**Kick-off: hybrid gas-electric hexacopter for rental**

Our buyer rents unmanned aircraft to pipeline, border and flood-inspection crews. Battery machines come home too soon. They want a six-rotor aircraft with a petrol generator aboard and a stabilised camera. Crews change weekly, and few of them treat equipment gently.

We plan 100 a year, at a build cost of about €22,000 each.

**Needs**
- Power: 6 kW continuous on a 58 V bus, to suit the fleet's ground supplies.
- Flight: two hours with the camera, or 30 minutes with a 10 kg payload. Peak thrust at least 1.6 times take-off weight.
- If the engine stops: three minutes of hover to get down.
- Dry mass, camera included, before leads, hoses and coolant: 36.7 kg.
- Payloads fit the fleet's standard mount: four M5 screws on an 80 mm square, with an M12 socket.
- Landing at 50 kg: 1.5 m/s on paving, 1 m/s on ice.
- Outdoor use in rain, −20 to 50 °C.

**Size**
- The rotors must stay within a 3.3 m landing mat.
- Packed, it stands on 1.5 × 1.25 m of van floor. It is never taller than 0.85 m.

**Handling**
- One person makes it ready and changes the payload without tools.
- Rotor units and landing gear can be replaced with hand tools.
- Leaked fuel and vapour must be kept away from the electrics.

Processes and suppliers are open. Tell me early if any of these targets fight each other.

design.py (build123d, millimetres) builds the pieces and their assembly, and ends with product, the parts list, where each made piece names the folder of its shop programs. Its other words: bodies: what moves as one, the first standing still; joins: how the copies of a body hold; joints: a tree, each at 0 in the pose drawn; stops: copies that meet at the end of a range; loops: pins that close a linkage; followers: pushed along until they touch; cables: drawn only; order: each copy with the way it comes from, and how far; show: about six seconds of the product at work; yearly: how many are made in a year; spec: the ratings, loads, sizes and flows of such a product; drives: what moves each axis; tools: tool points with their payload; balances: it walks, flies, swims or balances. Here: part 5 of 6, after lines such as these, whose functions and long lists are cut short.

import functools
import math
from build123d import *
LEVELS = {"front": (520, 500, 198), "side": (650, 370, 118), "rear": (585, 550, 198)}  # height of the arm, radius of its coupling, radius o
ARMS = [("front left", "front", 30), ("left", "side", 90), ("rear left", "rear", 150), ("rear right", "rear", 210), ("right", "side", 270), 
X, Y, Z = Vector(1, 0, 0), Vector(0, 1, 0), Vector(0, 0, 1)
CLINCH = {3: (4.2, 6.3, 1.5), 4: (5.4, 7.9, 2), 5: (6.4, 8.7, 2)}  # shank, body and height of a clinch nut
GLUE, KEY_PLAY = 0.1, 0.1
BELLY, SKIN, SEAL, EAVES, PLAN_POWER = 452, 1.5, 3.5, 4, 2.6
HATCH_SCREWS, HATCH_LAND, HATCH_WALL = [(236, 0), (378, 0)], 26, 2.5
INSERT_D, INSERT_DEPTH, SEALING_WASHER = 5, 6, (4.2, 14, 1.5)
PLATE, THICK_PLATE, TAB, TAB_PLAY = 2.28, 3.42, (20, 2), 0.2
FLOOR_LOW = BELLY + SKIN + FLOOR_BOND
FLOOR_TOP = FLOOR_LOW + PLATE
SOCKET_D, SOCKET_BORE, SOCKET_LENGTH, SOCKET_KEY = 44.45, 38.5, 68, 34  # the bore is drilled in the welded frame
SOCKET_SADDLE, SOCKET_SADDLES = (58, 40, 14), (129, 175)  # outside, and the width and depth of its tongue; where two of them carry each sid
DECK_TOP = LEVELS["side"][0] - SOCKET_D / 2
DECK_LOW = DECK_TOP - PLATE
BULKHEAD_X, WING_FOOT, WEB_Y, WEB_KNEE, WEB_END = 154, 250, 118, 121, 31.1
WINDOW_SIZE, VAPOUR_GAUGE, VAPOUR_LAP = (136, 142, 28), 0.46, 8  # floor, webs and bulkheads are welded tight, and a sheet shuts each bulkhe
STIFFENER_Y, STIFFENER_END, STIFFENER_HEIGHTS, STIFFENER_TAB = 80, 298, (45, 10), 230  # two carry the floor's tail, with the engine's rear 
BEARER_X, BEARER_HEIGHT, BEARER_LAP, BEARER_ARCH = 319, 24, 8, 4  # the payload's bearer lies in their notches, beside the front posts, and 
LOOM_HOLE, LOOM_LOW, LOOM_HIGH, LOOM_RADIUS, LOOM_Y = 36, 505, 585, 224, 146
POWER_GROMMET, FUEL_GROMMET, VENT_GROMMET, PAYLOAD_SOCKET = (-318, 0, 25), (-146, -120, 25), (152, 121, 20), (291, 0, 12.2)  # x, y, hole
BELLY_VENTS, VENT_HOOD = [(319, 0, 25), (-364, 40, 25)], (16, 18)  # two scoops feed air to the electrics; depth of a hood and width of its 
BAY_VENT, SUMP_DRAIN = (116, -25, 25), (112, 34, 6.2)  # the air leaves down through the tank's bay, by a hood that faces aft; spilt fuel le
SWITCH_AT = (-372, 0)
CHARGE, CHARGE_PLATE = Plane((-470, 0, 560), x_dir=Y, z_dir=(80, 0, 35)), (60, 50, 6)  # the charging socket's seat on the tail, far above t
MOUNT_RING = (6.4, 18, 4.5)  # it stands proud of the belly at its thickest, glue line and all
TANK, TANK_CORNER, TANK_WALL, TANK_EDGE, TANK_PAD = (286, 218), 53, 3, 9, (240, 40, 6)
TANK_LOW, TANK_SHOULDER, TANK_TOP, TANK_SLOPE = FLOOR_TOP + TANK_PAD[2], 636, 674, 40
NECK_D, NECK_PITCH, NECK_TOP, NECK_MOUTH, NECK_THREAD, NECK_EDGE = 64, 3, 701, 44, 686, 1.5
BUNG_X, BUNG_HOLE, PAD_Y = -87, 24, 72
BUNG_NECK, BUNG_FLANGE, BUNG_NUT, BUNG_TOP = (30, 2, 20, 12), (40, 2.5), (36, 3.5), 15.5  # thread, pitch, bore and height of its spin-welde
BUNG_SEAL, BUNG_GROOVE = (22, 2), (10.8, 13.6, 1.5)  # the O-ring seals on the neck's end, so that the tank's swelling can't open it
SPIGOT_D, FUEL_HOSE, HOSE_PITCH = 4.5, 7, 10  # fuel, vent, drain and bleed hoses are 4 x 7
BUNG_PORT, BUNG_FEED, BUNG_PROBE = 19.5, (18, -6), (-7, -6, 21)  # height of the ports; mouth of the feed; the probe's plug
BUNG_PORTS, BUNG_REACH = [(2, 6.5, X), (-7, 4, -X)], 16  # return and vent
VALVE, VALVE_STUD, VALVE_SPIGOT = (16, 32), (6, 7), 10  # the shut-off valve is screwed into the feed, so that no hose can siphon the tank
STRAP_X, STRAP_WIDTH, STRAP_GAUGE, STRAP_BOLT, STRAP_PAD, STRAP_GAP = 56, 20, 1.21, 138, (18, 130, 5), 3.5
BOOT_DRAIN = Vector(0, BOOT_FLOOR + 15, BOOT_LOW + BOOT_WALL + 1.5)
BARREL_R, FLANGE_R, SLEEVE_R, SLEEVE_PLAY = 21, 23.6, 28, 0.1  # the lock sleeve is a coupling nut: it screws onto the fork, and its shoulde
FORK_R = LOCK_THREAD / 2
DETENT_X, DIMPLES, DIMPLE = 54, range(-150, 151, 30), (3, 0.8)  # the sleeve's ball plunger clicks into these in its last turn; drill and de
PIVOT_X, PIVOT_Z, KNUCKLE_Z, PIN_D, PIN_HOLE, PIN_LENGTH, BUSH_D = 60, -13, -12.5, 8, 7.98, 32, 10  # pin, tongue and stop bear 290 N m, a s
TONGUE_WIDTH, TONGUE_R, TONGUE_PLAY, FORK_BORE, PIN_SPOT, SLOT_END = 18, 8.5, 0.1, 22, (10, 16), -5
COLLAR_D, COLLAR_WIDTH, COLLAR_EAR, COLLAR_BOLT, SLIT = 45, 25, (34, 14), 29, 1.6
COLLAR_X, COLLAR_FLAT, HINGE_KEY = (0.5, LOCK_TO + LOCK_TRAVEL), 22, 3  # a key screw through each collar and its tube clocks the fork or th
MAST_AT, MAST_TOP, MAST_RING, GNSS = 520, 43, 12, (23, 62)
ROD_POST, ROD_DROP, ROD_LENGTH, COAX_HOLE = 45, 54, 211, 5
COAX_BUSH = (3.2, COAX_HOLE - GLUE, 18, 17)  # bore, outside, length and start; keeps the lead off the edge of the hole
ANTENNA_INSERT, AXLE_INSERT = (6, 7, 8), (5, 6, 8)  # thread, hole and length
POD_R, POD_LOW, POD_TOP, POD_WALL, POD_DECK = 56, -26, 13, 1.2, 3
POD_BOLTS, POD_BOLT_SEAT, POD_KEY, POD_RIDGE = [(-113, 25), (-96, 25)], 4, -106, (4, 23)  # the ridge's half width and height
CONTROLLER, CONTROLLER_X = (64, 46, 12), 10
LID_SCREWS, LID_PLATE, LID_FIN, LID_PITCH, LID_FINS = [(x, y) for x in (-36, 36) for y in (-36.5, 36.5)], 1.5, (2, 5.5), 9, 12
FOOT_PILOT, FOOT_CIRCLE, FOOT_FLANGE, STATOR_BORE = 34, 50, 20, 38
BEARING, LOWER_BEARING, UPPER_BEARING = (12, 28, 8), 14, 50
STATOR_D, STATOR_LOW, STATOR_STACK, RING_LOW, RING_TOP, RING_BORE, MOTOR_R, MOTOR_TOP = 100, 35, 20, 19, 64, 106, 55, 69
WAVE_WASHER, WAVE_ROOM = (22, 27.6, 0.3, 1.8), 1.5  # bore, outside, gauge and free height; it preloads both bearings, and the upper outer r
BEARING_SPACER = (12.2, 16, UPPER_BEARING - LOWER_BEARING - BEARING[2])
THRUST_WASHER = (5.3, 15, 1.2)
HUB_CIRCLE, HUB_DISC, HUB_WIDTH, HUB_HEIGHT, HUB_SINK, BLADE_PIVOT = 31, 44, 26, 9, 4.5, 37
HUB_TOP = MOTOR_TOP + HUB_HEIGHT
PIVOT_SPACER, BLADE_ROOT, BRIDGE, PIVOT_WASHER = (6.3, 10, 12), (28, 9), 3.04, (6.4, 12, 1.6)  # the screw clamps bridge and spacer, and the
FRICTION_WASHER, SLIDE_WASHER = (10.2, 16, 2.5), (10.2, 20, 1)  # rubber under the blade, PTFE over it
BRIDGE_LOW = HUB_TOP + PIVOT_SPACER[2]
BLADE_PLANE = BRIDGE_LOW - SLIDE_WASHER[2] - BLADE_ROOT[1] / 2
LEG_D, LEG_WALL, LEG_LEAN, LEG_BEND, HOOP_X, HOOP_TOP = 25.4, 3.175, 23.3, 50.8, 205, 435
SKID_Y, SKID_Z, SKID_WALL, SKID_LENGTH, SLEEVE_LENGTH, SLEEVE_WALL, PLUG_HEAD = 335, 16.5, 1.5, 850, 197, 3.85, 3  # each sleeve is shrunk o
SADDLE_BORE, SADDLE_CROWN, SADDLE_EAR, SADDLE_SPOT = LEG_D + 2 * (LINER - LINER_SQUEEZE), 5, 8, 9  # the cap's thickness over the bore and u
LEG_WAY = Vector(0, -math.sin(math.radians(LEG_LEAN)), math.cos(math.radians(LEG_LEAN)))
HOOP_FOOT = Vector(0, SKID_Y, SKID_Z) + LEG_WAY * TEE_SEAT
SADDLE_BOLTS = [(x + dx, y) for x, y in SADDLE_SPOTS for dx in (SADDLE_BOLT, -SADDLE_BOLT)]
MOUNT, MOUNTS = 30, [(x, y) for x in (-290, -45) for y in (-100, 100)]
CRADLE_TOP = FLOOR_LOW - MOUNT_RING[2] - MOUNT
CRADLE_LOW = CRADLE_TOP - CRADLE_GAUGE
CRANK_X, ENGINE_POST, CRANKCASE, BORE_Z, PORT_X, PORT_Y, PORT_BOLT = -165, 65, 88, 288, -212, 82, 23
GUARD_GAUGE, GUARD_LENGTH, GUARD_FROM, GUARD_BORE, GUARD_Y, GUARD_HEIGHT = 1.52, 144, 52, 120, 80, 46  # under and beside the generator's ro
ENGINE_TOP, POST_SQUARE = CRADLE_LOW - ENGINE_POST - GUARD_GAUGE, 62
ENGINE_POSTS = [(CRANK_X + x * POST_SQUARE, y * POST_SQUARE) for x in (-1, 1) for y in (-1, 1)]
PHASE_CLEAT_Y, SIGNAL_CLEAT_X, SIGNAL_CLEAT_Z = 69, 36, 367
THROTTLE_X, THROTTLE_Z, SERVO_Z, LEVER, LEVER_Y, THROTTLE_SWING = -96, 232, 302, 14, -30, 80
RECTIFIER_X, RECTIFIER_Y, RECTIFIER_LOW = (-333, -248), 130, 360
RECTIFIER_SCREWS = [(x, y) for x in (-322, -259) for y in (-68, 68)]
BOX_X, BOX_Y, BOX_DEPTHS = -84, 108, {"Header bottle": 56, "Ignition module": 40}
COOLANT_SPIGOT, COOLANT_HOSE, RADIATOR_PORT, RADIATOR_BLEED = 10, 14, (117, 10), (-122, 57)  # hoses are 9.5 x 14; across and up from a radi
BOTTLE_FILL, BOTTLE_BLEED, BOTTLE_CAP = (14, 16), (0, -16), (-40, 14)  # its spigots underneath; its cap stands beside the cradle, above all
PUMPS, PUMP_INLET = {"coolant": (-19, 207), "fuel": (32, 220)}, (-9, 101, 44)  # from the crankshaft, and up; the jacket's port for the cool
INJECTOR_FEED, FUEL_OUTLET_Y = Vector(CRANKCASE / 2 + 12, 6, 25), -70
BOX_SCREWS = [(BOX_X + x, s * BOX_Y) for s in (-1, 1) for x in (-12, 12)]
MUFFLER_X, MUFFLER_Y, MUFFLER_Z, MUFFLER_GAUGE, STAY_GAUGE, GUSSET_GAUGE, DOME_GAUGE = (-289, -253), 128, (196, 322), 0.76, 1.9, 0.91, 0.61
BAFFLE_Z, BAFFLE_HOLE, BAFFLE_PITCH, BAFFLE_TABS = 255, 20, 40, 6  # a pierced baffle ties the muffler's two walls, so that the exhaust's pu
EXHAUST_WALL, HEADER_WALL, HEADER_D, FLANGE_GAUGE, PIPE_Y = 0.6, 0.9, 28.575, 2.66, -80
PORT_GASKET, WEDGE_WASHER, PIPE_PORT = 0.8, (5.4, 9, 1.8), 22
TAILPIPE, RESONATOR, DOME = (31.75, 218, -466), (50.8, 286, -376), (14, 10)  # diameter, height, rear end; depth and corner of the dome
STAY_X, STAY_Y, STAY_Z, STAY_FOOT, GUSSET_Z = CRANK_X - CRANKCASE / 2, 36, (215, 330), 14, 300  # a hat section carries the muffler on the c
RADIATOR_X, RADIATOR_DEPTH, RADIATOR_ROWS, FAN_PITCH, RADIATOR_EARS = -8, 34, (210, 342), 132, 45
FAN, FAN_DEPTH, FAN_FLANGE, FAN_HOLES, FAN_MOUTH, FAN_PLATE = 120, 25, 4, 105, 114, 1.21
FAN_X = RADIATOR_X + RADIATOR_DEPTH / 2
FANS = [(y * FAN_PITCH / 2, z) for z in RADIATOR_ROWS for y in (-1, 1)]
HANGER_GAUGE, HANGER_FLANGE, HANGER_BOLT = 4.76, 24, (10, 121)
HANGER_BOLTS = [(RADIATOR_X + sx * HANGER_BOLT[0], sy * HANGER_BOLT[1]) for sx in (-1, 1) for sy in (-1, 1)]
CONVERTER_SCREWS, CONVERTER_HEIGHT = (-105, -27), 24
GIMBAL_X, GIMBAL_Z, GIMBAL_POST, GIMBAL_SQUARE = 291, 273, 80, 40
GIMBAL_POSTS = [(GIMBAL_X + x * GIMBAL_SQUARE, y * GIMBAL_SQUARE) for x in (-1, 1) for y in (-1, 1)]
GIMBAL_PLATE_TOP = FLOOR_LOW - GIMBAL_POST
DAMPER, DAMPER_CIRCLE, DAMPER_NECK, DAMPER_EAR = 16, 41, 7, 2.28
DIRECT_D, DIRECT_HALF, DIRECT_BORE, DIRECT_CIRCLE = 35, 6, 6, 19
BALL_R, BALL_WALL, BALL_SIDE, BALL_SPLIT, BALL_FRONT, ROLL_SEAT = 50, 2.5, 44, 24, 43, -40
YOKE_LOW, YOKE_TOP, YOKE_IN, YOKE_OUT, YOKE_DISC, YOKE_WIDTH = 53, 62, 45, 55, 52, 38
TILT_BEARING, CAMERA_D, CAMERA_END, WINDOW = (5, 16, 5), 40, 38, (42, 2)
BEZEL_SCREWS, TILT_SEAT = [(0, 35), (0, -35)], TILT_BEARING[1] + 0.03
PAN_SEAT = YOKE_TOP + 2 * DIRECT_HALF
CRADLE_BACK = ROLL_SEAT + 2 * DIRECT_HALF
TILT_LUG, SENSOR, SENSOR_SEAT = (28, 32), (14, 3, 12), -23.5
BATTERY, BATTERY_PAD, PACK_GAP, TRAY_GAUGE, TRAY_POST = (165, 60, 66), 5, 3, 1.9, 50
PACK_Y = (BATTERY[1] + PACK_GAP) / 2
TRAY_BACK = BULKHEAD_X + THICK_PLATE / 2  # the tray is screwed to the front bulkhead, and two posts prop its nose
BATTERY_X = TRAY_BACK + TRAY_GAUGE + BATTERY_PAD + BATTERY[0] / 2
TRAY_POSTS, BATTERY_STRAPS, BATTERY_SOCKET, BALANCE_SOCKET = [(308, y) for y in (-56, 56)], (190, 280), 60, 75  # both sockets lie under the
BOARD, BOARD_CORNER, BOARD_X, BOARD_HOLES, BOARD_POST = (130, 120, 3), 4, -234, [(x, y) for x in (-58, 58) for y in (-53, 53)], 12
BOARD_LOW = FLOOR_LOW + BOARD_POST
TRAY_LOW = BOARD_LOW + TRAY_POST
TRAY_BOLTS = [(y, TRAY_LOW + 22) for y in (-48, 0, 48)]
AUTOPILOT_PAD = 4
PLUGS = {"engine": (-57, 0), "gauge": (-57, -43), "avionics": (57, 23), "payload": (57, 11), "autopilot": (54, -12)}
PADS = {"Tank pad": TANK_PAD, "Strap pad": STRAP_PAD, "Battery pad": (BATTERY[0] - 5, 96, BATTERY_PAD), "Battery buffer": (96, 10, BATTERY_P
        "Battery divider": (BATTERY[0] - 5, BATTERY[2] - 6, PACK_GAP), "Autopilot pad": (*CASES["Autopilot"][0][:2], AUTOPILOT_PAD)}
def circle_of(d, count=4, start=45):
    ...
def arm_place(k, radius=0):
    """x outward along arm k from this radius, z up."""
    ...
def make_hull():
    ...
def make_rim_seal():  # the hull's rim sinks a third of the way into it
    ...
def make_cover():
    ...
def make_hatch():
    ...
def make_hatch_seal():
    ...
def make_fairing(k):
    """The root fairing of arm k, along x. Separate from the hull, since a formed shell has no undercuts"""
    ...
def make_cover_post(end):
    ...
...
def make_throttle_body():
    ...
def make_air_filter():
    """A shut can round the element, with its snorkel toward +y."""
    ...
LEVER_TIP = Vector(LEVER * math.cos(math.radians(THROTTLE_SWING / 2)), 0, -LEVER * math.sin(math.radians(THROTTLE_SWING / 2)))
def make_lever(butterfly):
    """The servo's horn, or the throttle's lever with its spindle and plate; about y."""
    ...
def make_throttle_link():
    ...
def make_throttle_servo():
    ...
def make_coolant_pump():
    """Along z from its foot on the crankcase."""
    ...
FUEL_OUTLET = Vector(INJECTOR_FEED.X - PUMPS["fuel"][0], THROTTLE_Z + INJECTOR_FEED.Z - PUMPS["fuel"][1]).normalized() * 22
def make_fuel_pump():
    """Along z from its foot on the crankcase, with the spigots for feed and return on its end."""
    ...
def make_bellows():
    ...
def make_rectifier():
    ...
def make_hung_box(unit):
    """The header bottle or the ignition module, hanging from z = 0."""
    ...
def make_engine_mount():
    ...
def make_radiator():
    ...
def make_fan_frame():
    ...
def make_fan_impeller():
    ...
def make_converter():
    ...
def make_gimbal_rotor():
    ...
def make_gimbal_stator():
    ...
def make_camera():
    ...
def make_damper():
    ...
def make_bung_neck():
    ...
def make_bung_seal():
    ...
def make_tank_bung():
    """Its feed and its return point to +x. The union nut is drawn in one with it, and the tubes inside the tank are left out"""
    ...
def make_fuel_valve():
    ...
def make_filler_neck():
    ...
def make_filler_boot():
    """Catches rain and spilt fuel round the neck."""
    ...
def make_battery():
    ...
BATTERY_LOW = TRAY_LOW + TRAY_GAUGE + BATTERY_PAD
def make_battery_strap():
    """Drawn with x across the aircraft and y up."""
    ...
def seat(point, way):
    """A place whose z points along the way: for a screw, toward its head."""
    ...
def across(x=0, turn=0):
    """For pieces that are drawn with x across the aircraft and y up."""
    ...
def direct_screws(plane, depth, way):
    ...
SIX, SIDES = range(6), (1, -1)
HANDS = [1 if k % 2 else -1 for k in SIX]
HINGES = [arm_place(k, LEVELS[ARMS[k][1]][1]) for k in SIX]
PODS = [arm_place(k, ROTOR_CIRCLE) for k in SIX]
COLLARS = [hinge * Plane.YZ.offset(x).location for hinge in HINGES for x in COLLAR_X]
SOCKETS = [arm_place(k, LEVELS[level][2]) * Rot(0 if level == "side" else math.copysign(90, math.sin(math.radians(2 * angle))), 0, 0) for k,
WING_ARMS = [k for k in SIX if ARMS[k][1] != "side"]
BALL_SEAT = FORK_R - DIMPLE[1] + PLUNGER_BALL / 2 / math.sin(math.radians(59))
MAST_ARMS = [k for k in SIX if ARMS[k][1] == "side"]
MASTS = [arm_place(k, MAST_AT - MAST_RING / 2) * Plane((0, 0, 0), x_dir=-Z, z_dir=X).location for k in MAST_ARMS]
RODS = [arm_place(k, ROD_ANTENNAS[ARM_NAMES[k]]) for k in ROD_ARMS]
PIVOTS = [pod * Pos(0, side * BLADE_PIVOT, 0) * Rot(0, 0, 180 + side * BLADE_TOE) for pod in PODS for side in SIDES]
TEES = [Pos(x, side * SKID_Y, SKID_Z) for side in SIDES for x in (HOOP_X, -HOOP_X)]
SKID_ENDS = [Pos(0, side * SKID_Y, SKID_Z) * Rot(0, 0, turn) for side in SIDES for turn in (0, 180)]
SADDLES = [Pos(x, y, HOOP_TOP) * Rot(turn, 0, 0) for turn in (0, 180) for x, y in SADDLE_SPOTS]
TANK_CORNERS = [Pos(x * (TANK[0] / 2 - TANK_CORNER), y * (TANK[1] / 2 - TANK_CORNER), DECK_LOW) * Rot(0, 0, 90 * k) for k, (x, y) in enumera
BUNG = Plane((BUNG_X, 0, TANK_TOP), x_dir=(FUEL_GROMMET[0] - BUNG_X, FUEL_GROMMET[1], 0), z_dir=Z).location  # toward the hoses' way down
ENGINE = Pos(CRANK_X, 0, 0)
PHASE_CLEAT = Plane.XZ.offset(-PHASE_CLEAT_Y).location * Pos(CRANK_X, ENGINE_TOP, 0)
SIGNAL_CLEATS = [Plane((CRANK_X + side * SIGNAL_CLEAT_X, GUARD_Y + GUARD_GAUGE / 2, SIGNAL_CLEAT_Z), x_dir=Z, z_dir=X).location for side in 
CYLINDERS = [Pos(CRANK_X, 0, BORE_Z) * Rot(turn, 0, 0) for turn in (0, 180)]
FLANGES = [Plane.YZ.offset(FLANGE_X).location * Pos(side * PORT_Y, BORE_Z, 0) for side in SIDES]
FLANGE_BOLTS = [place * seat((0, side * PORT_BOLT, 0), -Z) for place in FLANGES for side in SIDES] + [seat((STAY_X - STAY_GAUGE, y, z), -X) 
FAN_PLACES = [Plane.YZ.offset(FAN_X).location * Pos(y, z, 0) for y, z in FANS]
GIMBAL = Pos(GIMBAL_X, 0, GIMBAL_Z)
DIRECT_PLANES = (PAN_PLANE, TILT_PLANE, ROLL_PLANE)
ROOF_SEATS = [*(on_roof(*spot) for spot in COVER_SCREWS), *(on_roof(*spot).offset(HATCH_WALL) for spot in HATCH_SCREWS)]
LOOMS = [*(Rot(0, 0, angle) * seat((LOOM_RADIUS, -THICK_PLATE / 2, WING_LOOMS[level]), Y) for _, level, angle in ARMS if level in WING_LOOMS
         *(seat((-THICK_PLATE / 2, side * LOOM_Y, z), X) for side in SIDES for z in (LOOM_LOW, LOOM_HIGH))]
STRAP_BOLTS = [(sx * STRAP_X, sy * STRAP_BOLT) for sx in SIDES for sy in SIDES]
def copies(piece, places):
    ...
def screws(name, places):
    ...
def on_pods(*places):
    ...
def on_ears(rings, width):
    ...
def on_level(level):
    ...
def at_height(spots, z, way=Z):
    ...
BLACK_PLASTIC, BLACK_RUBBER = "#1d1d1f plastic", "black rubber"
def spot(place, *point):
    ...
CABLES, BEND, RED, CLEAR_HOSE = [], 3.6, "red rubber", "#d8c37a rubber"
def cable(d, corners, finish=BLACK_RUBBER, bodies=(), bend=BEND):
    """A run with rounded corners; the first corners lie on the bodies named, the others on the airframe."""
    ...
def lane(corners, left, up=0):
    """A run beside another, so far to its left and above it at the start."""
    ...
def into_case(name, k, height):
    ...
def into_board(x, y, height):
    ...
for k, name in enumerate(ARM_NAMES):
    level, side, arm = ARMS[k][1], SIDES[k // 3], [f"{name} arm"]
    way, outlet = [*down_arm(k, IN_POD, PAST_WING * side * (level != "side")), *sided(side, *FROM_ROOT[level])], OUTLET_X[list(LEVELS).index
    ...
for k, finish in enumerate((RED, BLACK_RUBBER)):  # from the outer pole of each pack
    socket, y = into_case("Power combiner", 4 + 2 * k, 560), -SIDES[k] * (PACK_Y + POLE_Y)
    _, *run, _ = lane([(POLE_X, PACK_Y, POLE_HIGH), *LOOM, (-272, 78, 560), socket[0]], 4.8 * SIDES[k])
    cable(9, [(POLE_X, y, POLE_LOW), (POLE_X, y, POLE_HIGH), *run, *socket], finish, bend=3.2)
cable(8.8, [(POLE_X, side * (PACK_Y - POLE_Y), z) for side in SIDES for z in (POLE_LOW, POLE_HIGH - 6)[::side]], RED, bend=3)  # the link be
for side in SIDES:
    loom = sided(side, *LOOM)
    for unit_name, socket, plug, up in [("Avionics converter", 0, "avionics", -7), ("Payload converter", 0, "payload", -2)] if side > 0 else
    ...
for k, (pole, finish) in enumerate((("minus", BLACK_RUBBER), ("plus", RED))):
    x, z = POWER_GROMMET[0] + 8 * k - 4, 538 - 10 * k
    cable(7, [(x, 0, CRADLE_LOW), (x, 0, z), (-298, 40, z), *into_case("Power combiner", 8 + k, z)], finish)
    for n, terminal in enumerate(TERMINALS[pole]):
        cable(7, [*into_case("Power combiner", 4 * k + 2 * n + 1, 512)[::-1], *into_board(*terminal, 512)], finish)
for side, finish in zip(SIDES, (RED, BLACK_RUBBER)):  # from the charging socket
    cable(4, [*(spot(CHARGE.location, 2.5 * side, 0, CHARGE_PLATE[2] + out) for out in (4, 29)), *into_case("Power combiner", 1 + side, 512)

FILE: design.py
cable(3, [(POWER_GROMMET[0], 6.5, CRADLE_LOW), (POWER_GROMMET[0], 6.5, 495), *into_board(*PLUGS["engine"], 495)])
cable(3, [(POWER_GROMMET[0], -6.5, CRADLE_LOW), (POWER_GROMMET[0], -6.5, 490), (*SWITCH_AT, 490), (*SWITCH_AT, BELLY + SKIN + 15)])
cable(3, [(SWITCH_AT[0] + 3.5, 0, BELLY + SKIN + 15), (SWITCH_AT[0] + 3.5, 0, 494), (-354, 36, 494), (-354, 36, 470), spot(case_place("Power combiner"), -17, -16, 470 - FLOOR_TOP)])
cable(3, [*into_case("Fuel gauge", 1, 495)[::-1], *into_board(*PLUGS["gauge"], 495)])
for a, b, height in [(("Autopilot", 0), ("Satellite receiver", 2), 497), (("Autopilot", 1), ("Data link", 2), 497), (("Autopilot", 3), ("Control receiver", 1), 497),
                     (("Autopilot", 4), ("Avionics converter", 1), 501), (("Autopilot", 2), ("Payload converter", 1), 505), (("Data link", 3), ("Payload converter", 2), 510)]:
    cable(3, [*into_case(*a, height)[::-1], *into_case(*b, height)])
cable(3, [*into_case("Data link", 4, 486)[::-1], (*PAYLOAD_SOCKET[:2], 486), (*PAYLOAD_SOCKET[:2], FLOOR_TOP + 4)])
cable(3, [(*PAYLOAD_SOCKET[:2], FLOOR_LOW - 6), (*PAYLOAD_SOCKET[:2], 420), (GIMBAL_X + 14, 0, GIMBAL_Z + BASE_TOP)])
IN_TILT, IN_PAN = (0, YOKE_IN - 2, -1.8), (0, -1.4, PAN_SEAT - 2)  # taps to the stators
cable(1.8, [spot(GIMBAL, *corner) for corner in [(-37, DIRECT_D / 2, 0), (-35, 26, 0), (1, 26, 0), IN_TILT]], bodies=["ball"] * 3 + ["yoke"])
cable(1.8, [spot(GIMBAL, *corner) for corner in [IN_TILT, (0, 52.6, -1.8), (0, 52.6, 44), (0, 37, 59.6), (0, -1.4, 59.6), IN_PAN]], bodies=["yoke"] * 5)
cable(3, [spot(GIMBAL, *corner) for corner in [IN_PAN, (0, -1.4, PAN_SEAT + 8), (0, -4, BASE_LEDGE)]])
cable(1.8, [spot(GIMBAL, *corner) for corner in [(12, 0, -CAMERA_D / 2), (12, 6, -34), (8, 25, -20), (-1.5, 26, -1), (-DIRECT_BORE / 2, 40, 0)]], bodies=["camera", "camera", "ball", "ball", "ball"])
cable(1.2, [spot(GIMBAL, x, y, 0) for x, y in [(CRADLE_BACK + 10 + SENSOR[0] / 2, SENSOR_SEAT - 1.5), (2, SENSOR_SEAT - 1.5), (2, -CAMERA_D / 2)]], bodies=["camera"] * 3)

ECU = RECTIFIER_X[1]
PHASE_SPOTS, PHASE_DROP, _ = cleat_sizes("Phase cleat")
for left in PHASE_SPOTS:  # down from the stator, and out through their cleat under the guard
    run = lane([(CRANK_X, 45, ENGINE_TOP - PHASE_DROP), (CRANK_X, 104, ENGINE_TOP - PHASE_DROP), (-222, 104, 372), (ECU, 104, 372)], left)
    cable(6, [run[0] + Z * (PHASE_DROP + 12), *run], bend=3)
CONVERTER_FACE, CONVERTER_Z = CONVERTER_SCREWS[1] + 19, RADIATOR_ROWS[0] - FAN_PITCH / 2 - CONVERTER_HEIGHT / 2
cable(7, [(ECU, 120, 390), (-150, 120, 390), (-112, 100, 358), (-33, 72, 346), (-33, 72, CONVERTER_Z), (-4, 26, CONVERTER_Z), (-4, CONVERTER_FACE, CONVERTER_Z)])
for k, (y, z) in enumerate(FANS):
    x = FAN_X + 5 * (k + 1)
    cable(2.5, [(x, CONVERTER_FACE, CONVERTER_Z), (x, 2, CONVERTER_Z), (x, 0, z - 20), (x, y - math.copysign(FAN / 2, y), z)])
cable(4, [(ECU, 104, 401), (BOX_X - 21, 104, 401)])
cable(5, [(BOX_X, BOX_Y + 23, 395), (BOX_X, 152, 395), (CRANK_X, 145, 370), (CRANK_X, 145, BORE_Z + 26)])
cable(5, [(BOX_X + 21, 100, 388), (-42, 100, 388), (-42, -143, 388), (CRANK_X, -145, 360), (CRANK_X, -145, BORE_Z + 26)])
SIGNAL_SPOTS, SIGNAL_DROP, _ = cleat_sizes("Signal cleat")
for up, end in zip(SIGNAL_SPOTS, ([(-84, 50, 285), (-109, 44, 276), (-109, 29, THROTTLE_Z + 29)], [(THROTTLE_X, 36, SERVO_Z), (THROTTLE_X, LEVER_Y + 40, SERVO_Z)])):  # injector and servo, outside the guard
    y, z = GUARD_Y + GUARD_GAUGE / 2 + SIGNAL_DROP, SIGNAL_CLEAT_Z + up
    cable(3, [(ECU, y, z), (-78, y, z), (-74, 50, z - 22), *end])
cable(3, [(ECU, -116, 384), (-230, -116, 384), (-230, -116, 235), (-230, -84, PUMPS["coolant"][1]), (CRANK_X + PUMPS["coolant"][0] - 24, -84, PUMPS["coolant"][1])])
cable(3, [(ECU, -104, 397), (-180, -104, 397), (-120, -132, 345), (-104, -132, 240), (-100, -80, PUMPS["fuel"][1]), (CRANK_X + PUMPS["fuel"][0] + 14, -80, PUMPS["fuel"][1])])

# Coolant: pump > lower radiator > left cylinder > upper radiator > right cylinder > suction neck of the pump. The header bottle fills it at the right cylinder,
# and a bleed hose leads the air from the top of each radiator to the bottle. Hoses are drawn from the tips of their spigots, and without their clips
CORE_FACE, BOTTLE_LOW = RADIATOR_X - RADIATOR_DEPTH / 2, CRADLE_LOW - BOX_DEPTHS["Header bottle"] - 10
for x, y, z, row in [(CRANK_X + PUMPS["coolant"][0] + 36, -111, PUMPS["coolant"][1] - 18, 0), (CRANK_X + 50, 100, BORE_Z - 22, 0), (CRANK_X + 50, 100, BORE_Z + 22, 1), (CRANK_X + 50, -100, BORE_Z + 22, 1)]:
    port = [CORE_FACE - 14, math.copysign(RADIATOR_PORT[0], y), RADIATOR_ROWS[row] + RADIATOR_PORT[1]]
    CABLES.append({"d": COOLANT_HOSE, "finish": BLACK_RUBBER, "through": [["airframe", [x, y, z], list(X)], ["airframe", port, list(X)]]})
FILL, BLEED = ((BOX_X + x, y - BOX_Y) for x, y in (BOTTLE_FILL, BOTTLE_BLEED))
cable(COOLANT_HOSE, [(*FILL, BOTTLE_LOW), (*FILL, BORE_Z - 22), (CRANK_X + 50, -100, BORE_Z - 22)], bend=3)
LOW_BLEED, HIGH_BLEED = (z + RADIATOR_BLEED[1] for z in RADIATOR_ROWS)
cable(FUEL_HOSE, [(CORE_FACE - 10, RADIATOR_BLEED[0], LOW_BLEED), (*BLEED, LOW_BLEED), (*BLEED, BOTTLE_LOW)])
cable(FUEL_HOSE, [(x, RADIATOR_BLEED[0], HIGH_BLEED) for x in (CORE_FACE - 10, BOX_X + 29)])

# Fuel: feed and return between tank and pump, and from the pump to the injector; a lead joins the level probe to the gauge, and one the valve to the engine controller
PUMP_X, PUMP_Z = CRANK_X + PUMPS["fuel"][0], PUMPS["fuel"][1]
FEED_TIP, RETURN_TIP, VENT_TIP = [(BUNG_FEED[0] + VALVE[1] + VALVE_SPIGOT, BUNG_FEED[1]), *((x + way.X * BUNG_REACH, y) for x, y, way in BUNG_PORTS)]
for side, (x, y) in zip(SIDES, (RETURN_TIP, FEED_TIP)):
    run = lane([spot(BUNG, FEED_TIP[0] + 10, 0, BUNG_PORT), (*FUEL_GROMMET[:2], 679), (*FUEL_GROMMET[:2], 385), (-110, -146, 335), (PUMP_X, -146, PUMP_Z)], side * HOSE_PITCH / 2)
    cable(FUEL_HOSE, [spot(BUNG, x, y, BUNG_PORT), spot(BUNG, FEED_TIP[0] + 10, y, BUNG_PORT), *run[1:-1], *((PUMP_X + side * HOSE_PITCH / 2, y, PUMP_Z) for y in (-146, -CRANKCASE / 2 - 66))], CLEAR_HOSE)
INJECTOR = INJECTOR_FEED + Vector(CRANK_X, 0, THROTTLE_Z)
cable(FUEL_HOSE, [(PUMP_X + FUEL_OUTLET.X, FUEL_OUTLET_Y, PUMP_Z + FUEL_OUTLET.Y), (INJECTOR.X, FUEL_OUTLET_Y, INJECTOR.Z), INJECTOR], CLEAR_HOSE, bend=3)
cable(3, [*(spot(BUNG, BUNG_PROBE[0], BUNG_PROBE[1] - out, BUNG_PORT - 1) for out in (4, 24)), (-165, 14, 690), *into_case("Fuel gauge", 0, 640)])
cable(3, [*(spot(BUNG, BUNG_FEED[0] + VALVE[1] / 2, BUNG_FEED[1] - VALVE[0] / 2 - out, BUNG_PORT) for out in (0, 20)), (-165, -14, 684), *((POWER_GROMMET[0] + 3.5, -6.5, z) for z in (630, CRADLE_LOW))])

# The tank's vent, the filler's spill drain and the drain of the tank's bay are tied down the back of the front left leg, and end at the skid, far from the engine and the fans
LEG_BACK = [HOOP_FOOT + LEG_WAY * along + X * (HOOP_X - (LEG_D + FUEL_HOSE) / 2) for along in (30, 330)]
for start, beside in (([spot(BUNG, *VENT_TIP, BUNG_PORT), spot(BUNG, VENT_TIP[0] - 80, VENT_TIP[1], BUNG_PORT - 4)], 3.7), ([BOOT_DRAIN, BOOT_DRAIN + Vector(0, 28, -1)], -3.7)):
    run = lane([*LEG_BACK, (*VENT_GROMMET[:2], 425)], 0, beside)[:-1]
    cable(FUEL_HOSE, [*start, *((VENT_GROMMET[0], VENT_GROMMET[1] + beside, z) for z in (670, 425)), *run[::-1]])
cable(FUEL_HOSE, [(*SUMP_DRAIN[:2], FLOOR_LOW - 14), (*SUMP_DRAIN[:2], 412), (150, 140, 375), *(point - X * 6.4 for point in (LEG_BACK[1] - LEG_WAY * 20, LEG_BACK[0]))])

PAYLOAD_POINT = [GIMBAL_X + 20, GIMBAL_SQUARE, GIMBAL_PLATE_TOP - PLATE]

if __name__ == "__main__":
    assembly = Compound(children=[
        Location() * make_hull(),  # Hull-1
        Location() * make_rim_seal(),  # Rim seal-1
        Location() * make_cover(),  # Cover-1
        Location() * make_hatch(),  # Nose hatch-1
        Location() * make_hatch_seal(),  # Hatch seal-1
        arm_place(0) * make_fairing(0),  # Front left fairing-1
        arm_place(1) * make_fairing(1),  # Left fairing-1
        arm_place(2) * make_fairing(2),  # Rear left fairing-1
        arm_place(3) * make_fairing(3),  # Rear right fairing-1
        arm_place(4) * make_fairing(4),  # Right fairing-1
        arm_place(5) * make_fairing(5),  # Front right fairing-1
        *copies(make_cover_post("front"), [post_place("front", side) for side in SIDES]),  # Front cover post
        *copies(make_cover_post("rear"), [post_place("rear", side) for side in SIDES]),  # Rear cover post
        cleat_place("nose") * make_cleat("nose"),  # Nose cleat-1
        cleat_place("tail") * make_cleat("tail"),  # Tail cleat-1
        cleat_place("front left") * make_cleat("front left"),  # Front left cleat-1
        cleat_place("front right") * make_cleat("front right"),  # Front right cleat-1
        cleat_place("rear left") * make_cleat("rear left"),  # Rear left cleat-1
        cleat_place("rear right") * make_cleat("rear right"),  # Rear right cleat-1
        *copies(make_insert(4, INSERT_D, INSERT_DEPTH), [spot.offset(-SKIN - (GLUE if k < 4 else 3 * GLUE)).location for k, spot in enumerate(ROOF_SEATS[:-2])]),  # Cover insert
        *copies(make_turned([(2, 0), (7, 0), (7, -1), (3.5, -1), (3.5, -7), (0, -7), (0, -6), (2, -6)]), [spot.offset(-HATCH_WALL - SKIN - 1.5 * GLUE).location for spot in ROOF_SEATS[-2:]]),  # Nut plate
        *copies(make_ring(*SEALING_WASHER), [spot.location for spot in ROOF_SEATS]),  # Sealing washer
        *screws("Cover screw", [spot.offset(SEALING_WASHER[2]).location for spot in ROOF_SEATS]),  # Cover screw
        Pos(0, 0, FLOOR_LOW) * make_floor(),  # Floor-1
        Pos(0, 0, DECK_LOW) * make_deck(),  # Deck-1
        Location() * make_bulkhead("front"),  # Front bulkhead-1
        Rot(0, 0, 180) * make_bulkhead("rear"),  # Rear bulkhead-1
        *copies(make_web(), [Rot(0, 0, 0), Rot(0, 0, 180)]),  # Web
        across(BULKHEAD_X - THICK_PLATE / 2 - GLUE, 0) * Pos(0, 0, -VAPOUR_GAUGE) * make_vapour_wall("front"),  # Front vapour wall-1
        across(GLUE + THICK_PLATE / 2 - BULKHEAD_X, 0) * make_vapour_wall("rear"),  # Rear vapour wall-1
        *copies(make_floor_stiffener(), [Rot(0, 0, 180) * Plane.XZ.offset(side * STIFFENER_Y).location for side in SIDES]),  # Floor stiffener
        *copies(make_nose_stiffener(), [Plane.XZ.offset(side * STIFFENER_Y).location for side in SIDES]),  # Nose stiffener
        across(BEARER_X) * make_payload_bearer(),  # Payload bearer-1
        *copies(make_rib(), [across(0, 0), across(0, 180)]),  # Rib
        *copies(make_socket_saddle(), [Plane.XZ.offset(-side * y).location * Pos(0, LEVELS["side"][0], 0) for side in SIDES for y in SOCKET_SADDLES]),  # Socket saddle
        *copies(make_socket(), SOCKETS),  # Socket
        *screws("Socket key screw", [place * Pos(SOCKET_KEY, 0, SOCKET_D / 2) for place in SOCKETS]),  # Socket key screw
        *copies(make_lead_guard(), [arm_place(k, LEVELS[ARMS[k][1]][2]) for k in WING_ARMS]),  # Lead guard
        *copies(make_root_tube("front"), on_level("front")),  # Front root tube
        *copies(make_root_tube("side"), on_level("side")),  # Side root tube
        *copies(make_root_tube("rear"), on_level("rear")),  # Rear root tube
        *copies(make_clinch_nut(5), at_height(SADDLE_BOLTS, FLOOR_TOP)),  # Saddle nut
        *copies(make_clinch_nut(5), at_height(GIMBAL_POSTS, FLOOR_TOP)),  # Gimbal nut
        *copies(make_clinch_nut(4), at_height(STRAP_BOLTS, DECK_LOW, -Z) + [seat((TRAY_BACK - THICK_PLATE, y, z), -X) for y, z in TRAY_BOLTS]),  # Clinch nut
        *copies(make_ring(3, CLINCH[3][0], BOARD_POST), at_height([(BOARD_X + x, y) for x, y in BOARD_HOLES] + TRAY_POSTS, FLOOR_LOW)),  # Standoff
        *copies(make_ring(*MOUNT_RING), at_height(MOUNTS, FLOOR_LOW, -Z)),  # Mount ring
        Pos(*POWER_GROMMET[:2], FLOOR_LOW) * make_grommet(POWER_GROMMET[2]),  # Power grommet-1
        Pos(*FUEL_GROMMET[:2], FLOOR_LOW) * make_grommet(FUEL_GROMMET[2]),  # Fuel grommet-1
        Pos(*FUEL_GROMMET[:2], DECK_LOW) * make_grommet(FUEL_GROMMET[2]),  # Deck grommet-1
        Pos(*VENT_GROMMET[:2], FLOOR_LOW) * make_grommet(VENT_GROMMET[2]),  # Vent grommet-1
        Pos(*VENT_GROMMET[:2], DECK_LOW) * make_grommet(VENT_GROMMET[2]),  # Deck vent grommet-1
        *copies(make_belly_vent(), [*(Pos(x, y, BELLY) for x, y, _ in BELLY_VENTS), Pos(*BAY_VENT[:2], FLOOR_LOW) * Rot(0, 0, 180)]),  # Belly vent
        Pos(*SUMP_DRAIN[:2], FLOOR_LOW) * make_sump_drain(),  # Sump drain-1
        Pos(*PAYLOAD_SOCKET[:2], FLOOR_LOW) * make_panel_socket(),  # Payload socket-1
        CHARGE.location * make_charging_plate(),  # Charging plate-1
        CHARGE.location * make_panel_socket(CHARGE_PLATE[2]),  # Charging socket-1
        *copies(make_nut(12, 18, 6), [seat((*PAYLOAD_SOCKET[:2], FLOOR_LOW), -Z), seat(CHARGE.origin - CHARGE.z_dir * (GLUE / 2), -CHARGE.z_dir)]),  # Socket nut
        *copies(make_grommet(LOOM_HOLE, THICK_PLATE), LOOMS),  # Loom grommet
        seat((*SWITCH_AT, BELLY), -Z) * make_toggle_switch(),  # Engine stop switch-1
        seat((*SWITCH_AT, BELLY), -Z) * make_nut(6, 10, 3),  # Switch nut-1
        Location() * make_tank(),  # Fuel tank-1
        Location() * make_filler_neck(),  # Filler neck-1
        *copies(make_edge_trim(), TANK_CORNERS),  # Edge trim
        *copies(make_pad(*TANK_PAD), [Pos(0, side * PAD_Y, FLOOR_TOP) for side in SIDES]),  # Tank pad
        *copies(make_pad(*STRAP_PAD), [Pos(side * STRAP_X, 0, TANK_TOP + STRAP_GAP - STRAP_PAD[2]) for side in SIDES]),  # Strap pad
        *copies(make_tank_strap(), [across(side * STRAP_X) for side in SIDES]),  # Tank strap
        *screws("Strap screw", at_height(STRAP_BOLTS, DECK_TOP + STRAP_GAUGE)),  # Strap screw
        BUNG * make_bung_neck(),  # Bung neck-1
        BUNG * Pos(0, 0, BUNG_NECK[3] + BUNG_GROOVE[2] / 2) * make_bung_seal(),  # Bung seal-1
        BUNG * make_tank_bung(),  # Tank bung-1
        BUNG * seat((*BUNG_FEED, BUNG_PORT), X) * make_fuel_valve(),  # Fuel valve-1
        Pos(0, 0, NECK_TOP) * make_cap_gasket(),  # Cap gasket-1
        Location() * make_filler_boot(),  # Filler boot-1
        Location() * make_filler_cap(),  # Filler cap-1
        *copies(make_fork(), HINGES),  # Hinge fork
        *copies(make_tongue(), HINGES),  # Hinge tongue
        *copies(make_lock_sleeve(), HINGES),  # Lock sleeve
        *copies(make_turned([(0, 0), (PIN_D / 2, 0), (PIN_D / 2, PIN_LENGTH), (0, PIN_LENGTH)]), [hinge * seat((PIVOT_X, -PIN_LENGTH / 2, PIVOT_Z), Y) for hinge in HINGES]),  # Hinge pin
        *copies(make_ring(PIN_D + 0.04, BUSH_D, TONGUE_WIDTH), [hinge * seat((PIVOT_X, -TONGUE_WIDTH / 2, PIVOT_Z), Y) for hinge in HINGES]),  # Hinge bush
        *copies(make_plunger(), [hinge * Pos(DETENT_X, 0, FORK_R + 1.5 * SLEEVE_PLAY) for hinge in HINGES]),  # Ball plunger
        *copies(make_plunger_ball(), [hinge * Pos(DETENT_X, 0, BALL_SEAT) for hinge in HINGES]),  # Plunger ball
        *copies(make_collar(), COLLARS),  # Clamp collar
        *screws("Collar screw", on_ears(COLLARS, COLLAR_WIDTH)),  # Collar screw

        *screws("Hinge key screw", [collar * seat((-COLLAR_FLAT, 0, COLLAR_WIDTH / 2), -X) for collar in COLLARS]),  # Hinge key screw
        *copies(make_arm_tube("front"), on_level("front")),  # Front arm tube
        *copies(make_arm_tube("side"), on_level("side")),  # Side arm tube
        *copies(make_arm_tube("rear"), on_level("rear")),  # Rear arm tube
        *copies(make_antenna_mast(), MASTS),  # Antenna mast
        *screws("Mast screw", on_ears(MASTS, MAST_RING)),  # Mast screw
        *copies(make_ring(*COAX_BUSH), [*(arm_place(k, MAST_AT) for k in MAST_ARMS), *(place * seat((0, 0, 0), -Z) for place in RODS)]),  # Coax bush
        *copies(make_insert(*ANTENNA_INSERT), [place * seat((0, 0, -ROD_POST), -Z) for place in RODS]),  # Antenna insert
        *copies(make_satellite_antenna(), [arm_place(k, MAST_AT) * Pos(0, 0, MAST_TOP) for k in MAST_ARMS]),  # Satellite antenna
        *copies(make_antenna_post(), RODS),  # Antenna post
        *copies(make_rod_antenna(), [place * Pos(0, 0, -ROD_POST) for place in RODS]),  # Rod antenna
        *copies(make_motor_base(), PODS),  # Motor base
        *screws("Pod clamp screw", on_pods(*at_height(POD_BOLTS, POD_BOLT_SEAT))),  # Pod clamp screw
        *screws("Pod key screw", on_pods(Pos(POD_KEY, 0, POD_RIDGE[1]))),  # Pod key screw
        *copies(make_pod_lid(), on_pods(Pos(0, 0, POD_LOW))),  # Pod lid
        *screws("Lid screw", on_pods(*at_height(LID_SCREWS, POD_LOW - LID_PLATE, -Z))),  # Lid screw
        *copies(make_speed_controller(), on_pods(Pos(CONTROLLER_X, 0, POD_LOW))),  # Speed controller
        *copies(make_motor_foot(), PODS),  # Motor foot
        *screws("Motor screw", on_pods(*at_height(circle_of(FOOT_CIRCLE), POD_TOP - POD_DECK, -Z))),  # Motor screw
        *copies(make_stator(), PODS),  # Motor stator
        *copies(make_bearing_ring(BEARING, True), on_pods(Pos(0, 0, LOWER_BEARING), Pos(0, 0, UPPER_BEARING))),  # Motor bearing outer ring
        *copies(make_bearing_ring(BEARING, False), on_pods(Pos(0, 0, LOWER_BEARING), Pos(0, 0, UPPER_BEARING))),  # Motor bearing inner ring
        *copies(make_ring(*BEARING_SPACER, LOWER_BEARING + BEARING[2]), PODS),  # Bearing spacer
        *copies(make_wave_washer(), on_pods(Pos(0, 0, UPPER_BEARING - WAVE_ROOM))),  # Wave washer
        *copies(make_magnet_ring(), PODS),  # Motor rotor ring
        *copies(make_motor_bell(), PODS),  # Motor bell
        *copies(make_motor_shaft(), PODS),  # Motor shaft
        *copies(make_ring(*THRUST_WASHER), on_pods(seat((0, 0, LOWER_BEARING), -Z))),  # Thrust washer
        *screws("Shaft screw", on_pods(seat((0, 0, LOWER_BEARING - THRUST_WASHER[2]), -Z))),  # Shaft screw
        *copies(make_propeller_hub(), on_pods(Pos(0, 0, MOTOR_TOP))),  # Propeller hub
        *screws("Hub screw", on_pods(*at_height(circle_of(HUB_CIRCLE), HUB_TOP - HUB_SINK))),  # Hub screw
        *copies(make_hub_bridge(), on_pods(Pos(0, 0, BRIDGE_LOW))),  # Hub bridge
        *copies(make_blade(-1), [pivot * Pos(0, 0, BLADE_PLANE) for n, pivot in enumerate(PIVOTS) if HANDS[n // 2] < 0]),  # Clockwise blade
        *copies(make_blade(1), [pivot * Pos(0, 0, BLADE_PLANE) for n, pivot in enumerate(PIVOTS) if HANDS[n // 2] > 0]),  # Anticlockwise blade
        *copies(make_ring(*PIVOT_SPACER, HUB_TOP), PIVOTS),  # Pivot spacer
        *copies(make_ring(*FRICTION_WASHER, HUB_TOP), PIVOTS),  # Friction washer
        *copies(make_ring(*SLIDE_WASHER, BRIDGE_LOW - SLIDE_WASHER[2]), PIVOTS),  # Slide washer
        *copies(make_ring(*PIVOT_WASHER), [pivot * Pos(0, 0, BRIDGE_LOW + BRIDGE) for pivot in PIVOTS]),  # Pivot washer
        *screws("Pivot screw", [pivot * Pos(0, 0, BRIDGE_LOW + BRIDGE + PIVOT_WASHER[2]) for pivot in PIVOTS]),  # Pivot screw
        *copies(make_leg_hoop(), [Pos(side * HOOP_X, 0, 0) for side in SIDES]),  # Leg hoop
        *copies(make_skid_tee(), TEES),  # Skid tee
        *copies(make_skid(), SKID_ENDS[::2]),  # Skid
        *copies(make_skid_sleeve(), [end * Pos(SKID_LENGTH / 2 - PLUG_HEAD - SLEEVE_LENGTH, 0, 0) for end in SKID_ENDS]),  # Skid sleeve
        *copies(make_skid_plug(), [end * seat((SKID_LENGTH / 2 - PLUG_HEAD, 0, 0), X) for end in SKID_ENDS]),  # Skid plug
        *copies(make_hoop_saddle(), SADDLES[:4]),  # Hoop saddle
        *copies(make_saddle_cap(), SADDLES[4:]),  # Saddle cap
        *copies(make_saddle_liner(), SADDLES),  # Saddle liner
        *screws("Saddle bolt", at_height(SADDLE_BOLTS, HOOP_TOP - SADDLE_EAR, -Z)),  # Saddle bolt
        Pos(0, 0, CRADLE_LOW) * make_cradle(),  # Cradle-1
        *copies(make_engine_mount(), at_height(MOUNTS, CRADLE_TOP)),  # Engine mount
        *copies(make_nut(6, 10, 5.2, 1.8), at_height(MOUNTS, CRADLE_LOW, -Z)),  # Mount nut
        *screws("Mount screw", at_height(MOUNTS, FLOOR_TOP)),  # Mount screw
        *copies(make_spacer(6, 13, ENGINE_POST), at_height(ENGINE_POSTS, ENGINE_TOP + GUARD_GAUGE)),  # Engine spacer
        *copies(make_rotor_guard(), [across(CRANK_X, turn) for turn in (0, 180)]),  # Rotor guard
        PHASE_CLEAT * make_lead_cleat("Phase cleat"),  # Phase cleat-1
        *copies(make_lead_cleat("Signal cleat"), SIGNAL_CLEATS),  # Signal cleat
        *screws("Engine screw", at_height(ENGINE_POSTS, CRADLE_TOP)),  # Engine screw
        ENGINE * make_crankcase(),  # Crankcase-1
        ENGINE * make_crankshaft(),  # Crankshaft-1
        *copies(make_cylinder(), CYLINDERS),  # Cylinder
        *copies(make_plug_cap(), [Pos(CRANK_X, 0, BORE_Z) * Rot(0, 0, turn) for turn in (0, 180)]),  # Plug cap
        ENGINE * Pos(0, 0, ENGINE_TOP) * make_generator_stator(),  # Generator stator-1
        ENGINE * Pos(0, 0, ENGINE_TOP) * make_generator_rotor(),  # Generator rotor-1
        ENGINE * Pos(0, 0, THROTTLE_Z) * make_throttle_body(),  # Throttle body-1
        ENGINE * Pos(INTAKE_END, 0, THROTTLE_Z) * make_air_filter(),  # Air filter-1
        Pos(THROTTLE_X, 0, THROTTLE_Z) * make_lever(True),  # Throttle valve-1
        Pos(THROTTLE_X, 0, SERVO_Z) * make_throttle_servo(),  # Throttle servo-1
        Pos(THROTTLE_X, 0, SERVO_Z) * make_lever(False),  # Servo horn-1
        Pos(THROTTLE_X + LEVER_TIP.X, 0, THROTTLE_Z + LEVER_TIP.Z) * make_throttle_link(),  # Throttle link-1
        ENGINE * Plane.XZ.offset(CRANKCASE / 2).location * Pos(*PUMPS["coolant"], 0) * make_coolant_pump(),  # Coolant pump-1
        ENGINE * Plane.XZ.offset(CRANKCASE / 2).location * Pos(*PUMPS["fuel"], 0) * make_fuel_pump(),  # Fuel pump-1
        Location() * make_rectifier(),  # Rectifier-1
        Pos(BOX_X, -BOX_Y, CRADLE_LOW) * make_hung_box("Header bottle"),  # Header bottle-1
        Pos(BOX_X, BOX_Y, CRADLE_LOW) * make_hung_box("Ignition module"),  # Ignition module-1
        *screws("Cradle screw", at_height(RECTIFIER_SCREWS + BOX_SCREWS + HANGER_BOLTS, CRADLE_TOP)),  # Cradle screw
        Location() * make_muffler_back(),  # Muffler back-1
        Plane.XZ.location * make_muffler_front(),  # Muffler front-1
        Pos(sum(MUFFLER_X) / 2, 0, BAFFLE_Z) * make_muffler_baffle(),  # Muffler baffle-1
        Location() * make_muffler_stay(),  # Muffler stay-1
        Pos(0, 0, GUSSET_Z) * make_stay_gusset(),  # Stay gusset-1
        *copies(make_bellows(), [Pos(0, side * PORT_Y, BORE_Z) for side in SIDES]),  # Exhaust header
        *copies(make_header_flange(), FLANGES),  # Header flange
        *copies(make_header_flange(PORT_GASKET), [place * Pos(0, 0, FLANGE_GAUGE) for place in FLANGES]),  # Port gasket
        Pos(0, PIPE_Y, TAILPIPE[1]) * make_tailpipe(),  # Tailpipe-1
        Pos(0, PIPE_Y, RESONATOR[1]) * make_resonator(),  # Resonator-1
        seat((RESONATOR[2] - DOME[0], PIPE_Y, RESONATOR[1]), X) * make_resonator_dome(),  # Resonator dome-1
        *copies(make_ring(*WEDGE_WASHER), FLANGE_BOLTS),  # Wedge washer
        *screws("Exhaust bolt", [place * Pos(0, 0, WEDGE_WASHER[2]) for place in FLANGE_BOLTS]),  # Exhaust bolt
        *copies(make_radiator(), [Pos(RADIATOR_X, 0, z) for z in RADIATOR_ROWS]),  # Radiator
        *copies(make_radiator_hanger(), [across(RADIATOR_X, turn) for turn in (0, 180)]),  # Radiator hanger
        *screws("Radiator screw", [seat((RADIATOR_X, sy * (FAN_PITCH + HANGER_GAUGE), z + sz * RADIATOR_EARS), Y * sy) for sy in SIDES for z in RADIATOR_ROWS for sz in SIDES]),  # Radiator screw
        *copies(make_fan_frame(), FAN_PLACES),  # Fan frame
        *copies(make_fan_impeller(), FAN_PLACES),  # Fan impeller
        *copies(make_fan_plate(), [Plane.YZ.offset(FAN_X + FAN_DEPTH).location * Pos(0, z, 0) for z in RADIATOR_ROWS]),  # Fan plate
        *screws("Fan screw", [place * Pos(x * FAN_HOLES / 2, y * FAN_HOLES / 2, FAN_DEPTH + FAN_PLATE) for place in FAN_PLACES for x in SIDES for y in SIDES]),  # Fan screw
        Pos(RADIATOR_X, 0, RADIATOR_ROWS[0] + 1 - FAN_PITCH / 2) * make_converter(),  # Engine converter-1
        *screws("Converter screw", at_height([(RADIATOR_X, y) for y in CONVERTER_SCREWS], RADIATOR_ROWS[0] + 1 - FAN_PITCH / 2 - CONVERTER_HEIGHT, -Z)),  # Converter screw
        *copies(make_spacer(5, 8, GIMBAL_POST), at_height(GIMBAL_POSTS, FLOOR_LOW, -Z)),  # Gimbal spacer
        Pos(GIMBAL_X, 0, GIMBAL_PLATE_TOP - PLATE) * make_gimbal_plate(),  # Gimbal plate-1
        *copies(make_thumb_screw(), at_height(GIMBAL_POSTS, GIMBAL_PLATE_TOP - PLATE, -Z)),  # Gimbal plate screw
        *copies(make_damper(), [Pos(GIMBAL_X + x, y, GIMBAL_PLATE_TOP) for x, y in circle_of(2 * DAMPER_CIRCLE, 4, 0)]),  # Gimbal damper
        GIMBAL * make_gimbal_base(),  # Gimbal base-1
        GIMBAL * make_ring(DIRECT_BORE, 2 * BASE_R - 4.4, BASE_TOP - BASE_LEDGE, BASE_LEDGE),  # Gimbal controller-1
        GIMBAL * make_gimbal_yoke(),  # Gimbal yoke-1
        GIMBAL * make_camera_ball(),  # Camera ball-1
        GIMBAL * make_camera_bezel(),  # Camera bezel-1
        GIMBAL * make_camera_cradle(),  # Camera cradle-1
        GIMBAL * make_camera(),  # Camera-1
        GIMBAL * Pos(CRADLE_BACK + 10, SENSOR_SEAT - SENSOR[1] / 2, 0) * Box(*SENSOR),  # Camera gyro-1
        GIMBAL * seat((BALL_FRONT - 1.2, 0, 0), X) * make_turned([(0, 0), (WINDOW[0] / 2, 0), (WINDOW[0] / 2, WINDOW[1]), (0, WINDOW[1])]),  # Camera window-1
        *copies(make_gimbal_stator(), [GIMBAL * plane.location for plane in DIRECT_PLANES]),  # Gimbal stator
        *copies(make_gimbal_rotor(), [GIMBAL * plane.location for plane in DIRECT_PLANES]),  # Gimbal rotor
        *screws("Gimbal motor screw", [GIMBAL * place for plane in DIRECT_PLANES for depth, way in ((2 * DIRECT_HALF + DIRECT_WALL, Z), (-DIRECT_WALL, -Z)) for place in direct_screws(plane, depth, way)]),  # Gimbal motor screw
        GIMBAL * seat((0, -YOKE_IN, 0), -Y) * make_bearing_ring(TILT_BEARING, True),  # Tilt bearing outer ring-1
        GIMBAL * seat((0, -YOKE_IN, 0), -Y) * make_bearing_ring(TILT_BEARING, False),  # Tilt bearing inner ring-1
        GIMBAL * seat((0, -YOKE_IN, 0), -Y) * make_insert(*AXLE_INSERT),  # Axle insert-1
        *screws("Tilt axle screw", [GIMBAL * seat((0, -YOKE_IN - TILT_BEARING[2], 0), -Y)]),  # Tilt axle screw
        *screws("Camera screw", [GIMBAL * seat((CRADLE_SCREW_X, 0, side * (CAMERA_D / 2 + 3)), Z * side) for side in SIDES]),  # Camera screw
        *screws("Bezel screw", [GIMBAL * seat((BALL_SPLIT + 2.5, y, z), X) for y, z in BEZEL_SCREWS]),  # Bezel screw
        Pos(BOARD_X, 0, BOARD_LOW) * make_power_board(),  # Power board-1
        *screws("Board screw", at_height([(BOARD_X + x, y) for x, y in BOARD_HOLES], BOARD_LOW + BOARD[2])),  # Board screw
        case_place("Autopilot") * Pos(0, 0, -AUTOPILOT_PAD) * make_pad(*PADS["Autopilot pad"]),  # Autopilot pad-1
        cased("Autopilot"),  # Autopilot-1
        cased("Satellite receiver"),  # Satellite receiver-1
        cased("Data link"),  # Data link-1
        cased("Control receiver"),  # Control receiver-1
        cased("Avionics converter"),  # Avionics converter-1
        cased("Payload converter"),  # Payload converter-1
        cased("Power combiner"),  # Power combiner-1
        cased("Fuel gauge"),  # Fuel gauge-1
        *copies(make_spacer(3, 6, TRAY_POST), at_height(TRAY_POSTS, BOARD_LOW)),  # Tray spacer
        Plane.XZ.location * make_battery_tray(),  # Battery tray-1
        *screws("Tray screw", at_height(TRAY_POSTS, TRAY_LOW + TRAY_GAUGE)),  # Tray screw
        *screws("Tray bolt", [seat((TRAY_BACK + TRAY_GAUGE, y, z), X) for y, z in TRAY_BOLTS]),  # Tray bolt
        Pos(BATTERY_X, 0, TRAY_LOW + TRAY_GAUGE) * make_pad(*PADS["Battery pad"]),  # Battery pad-1
        *copies(make_pad(*PADS["Battery buffer"]), [Plane.YZ.offset(x).location * Pos(0, BATTERY_LOW + 5.5, 0) for x in (TRAY_BACK + TRAY_GAUGE, BATTERY_X + BATTERY[0] / 2)]),  # Battery buffer
        Plane.XZ.offset(-PACK_GAP / 2).location * Pos(BATTERY_X, BATTERY_LOW + BATTERY[2] / 2, 0) * make_pad(*PADS["Battery divider"]),  # Battery divider-1
        *copies(make_battery(), [Pos(BATTERY_X, side * PACK_Y, BATTERY_LOW) for side in SIDES]),  # Battery
        *copies(make_battery_strap(), [across(x) for x in BATTERY_STRAPS]),  # Battery strap
    ])
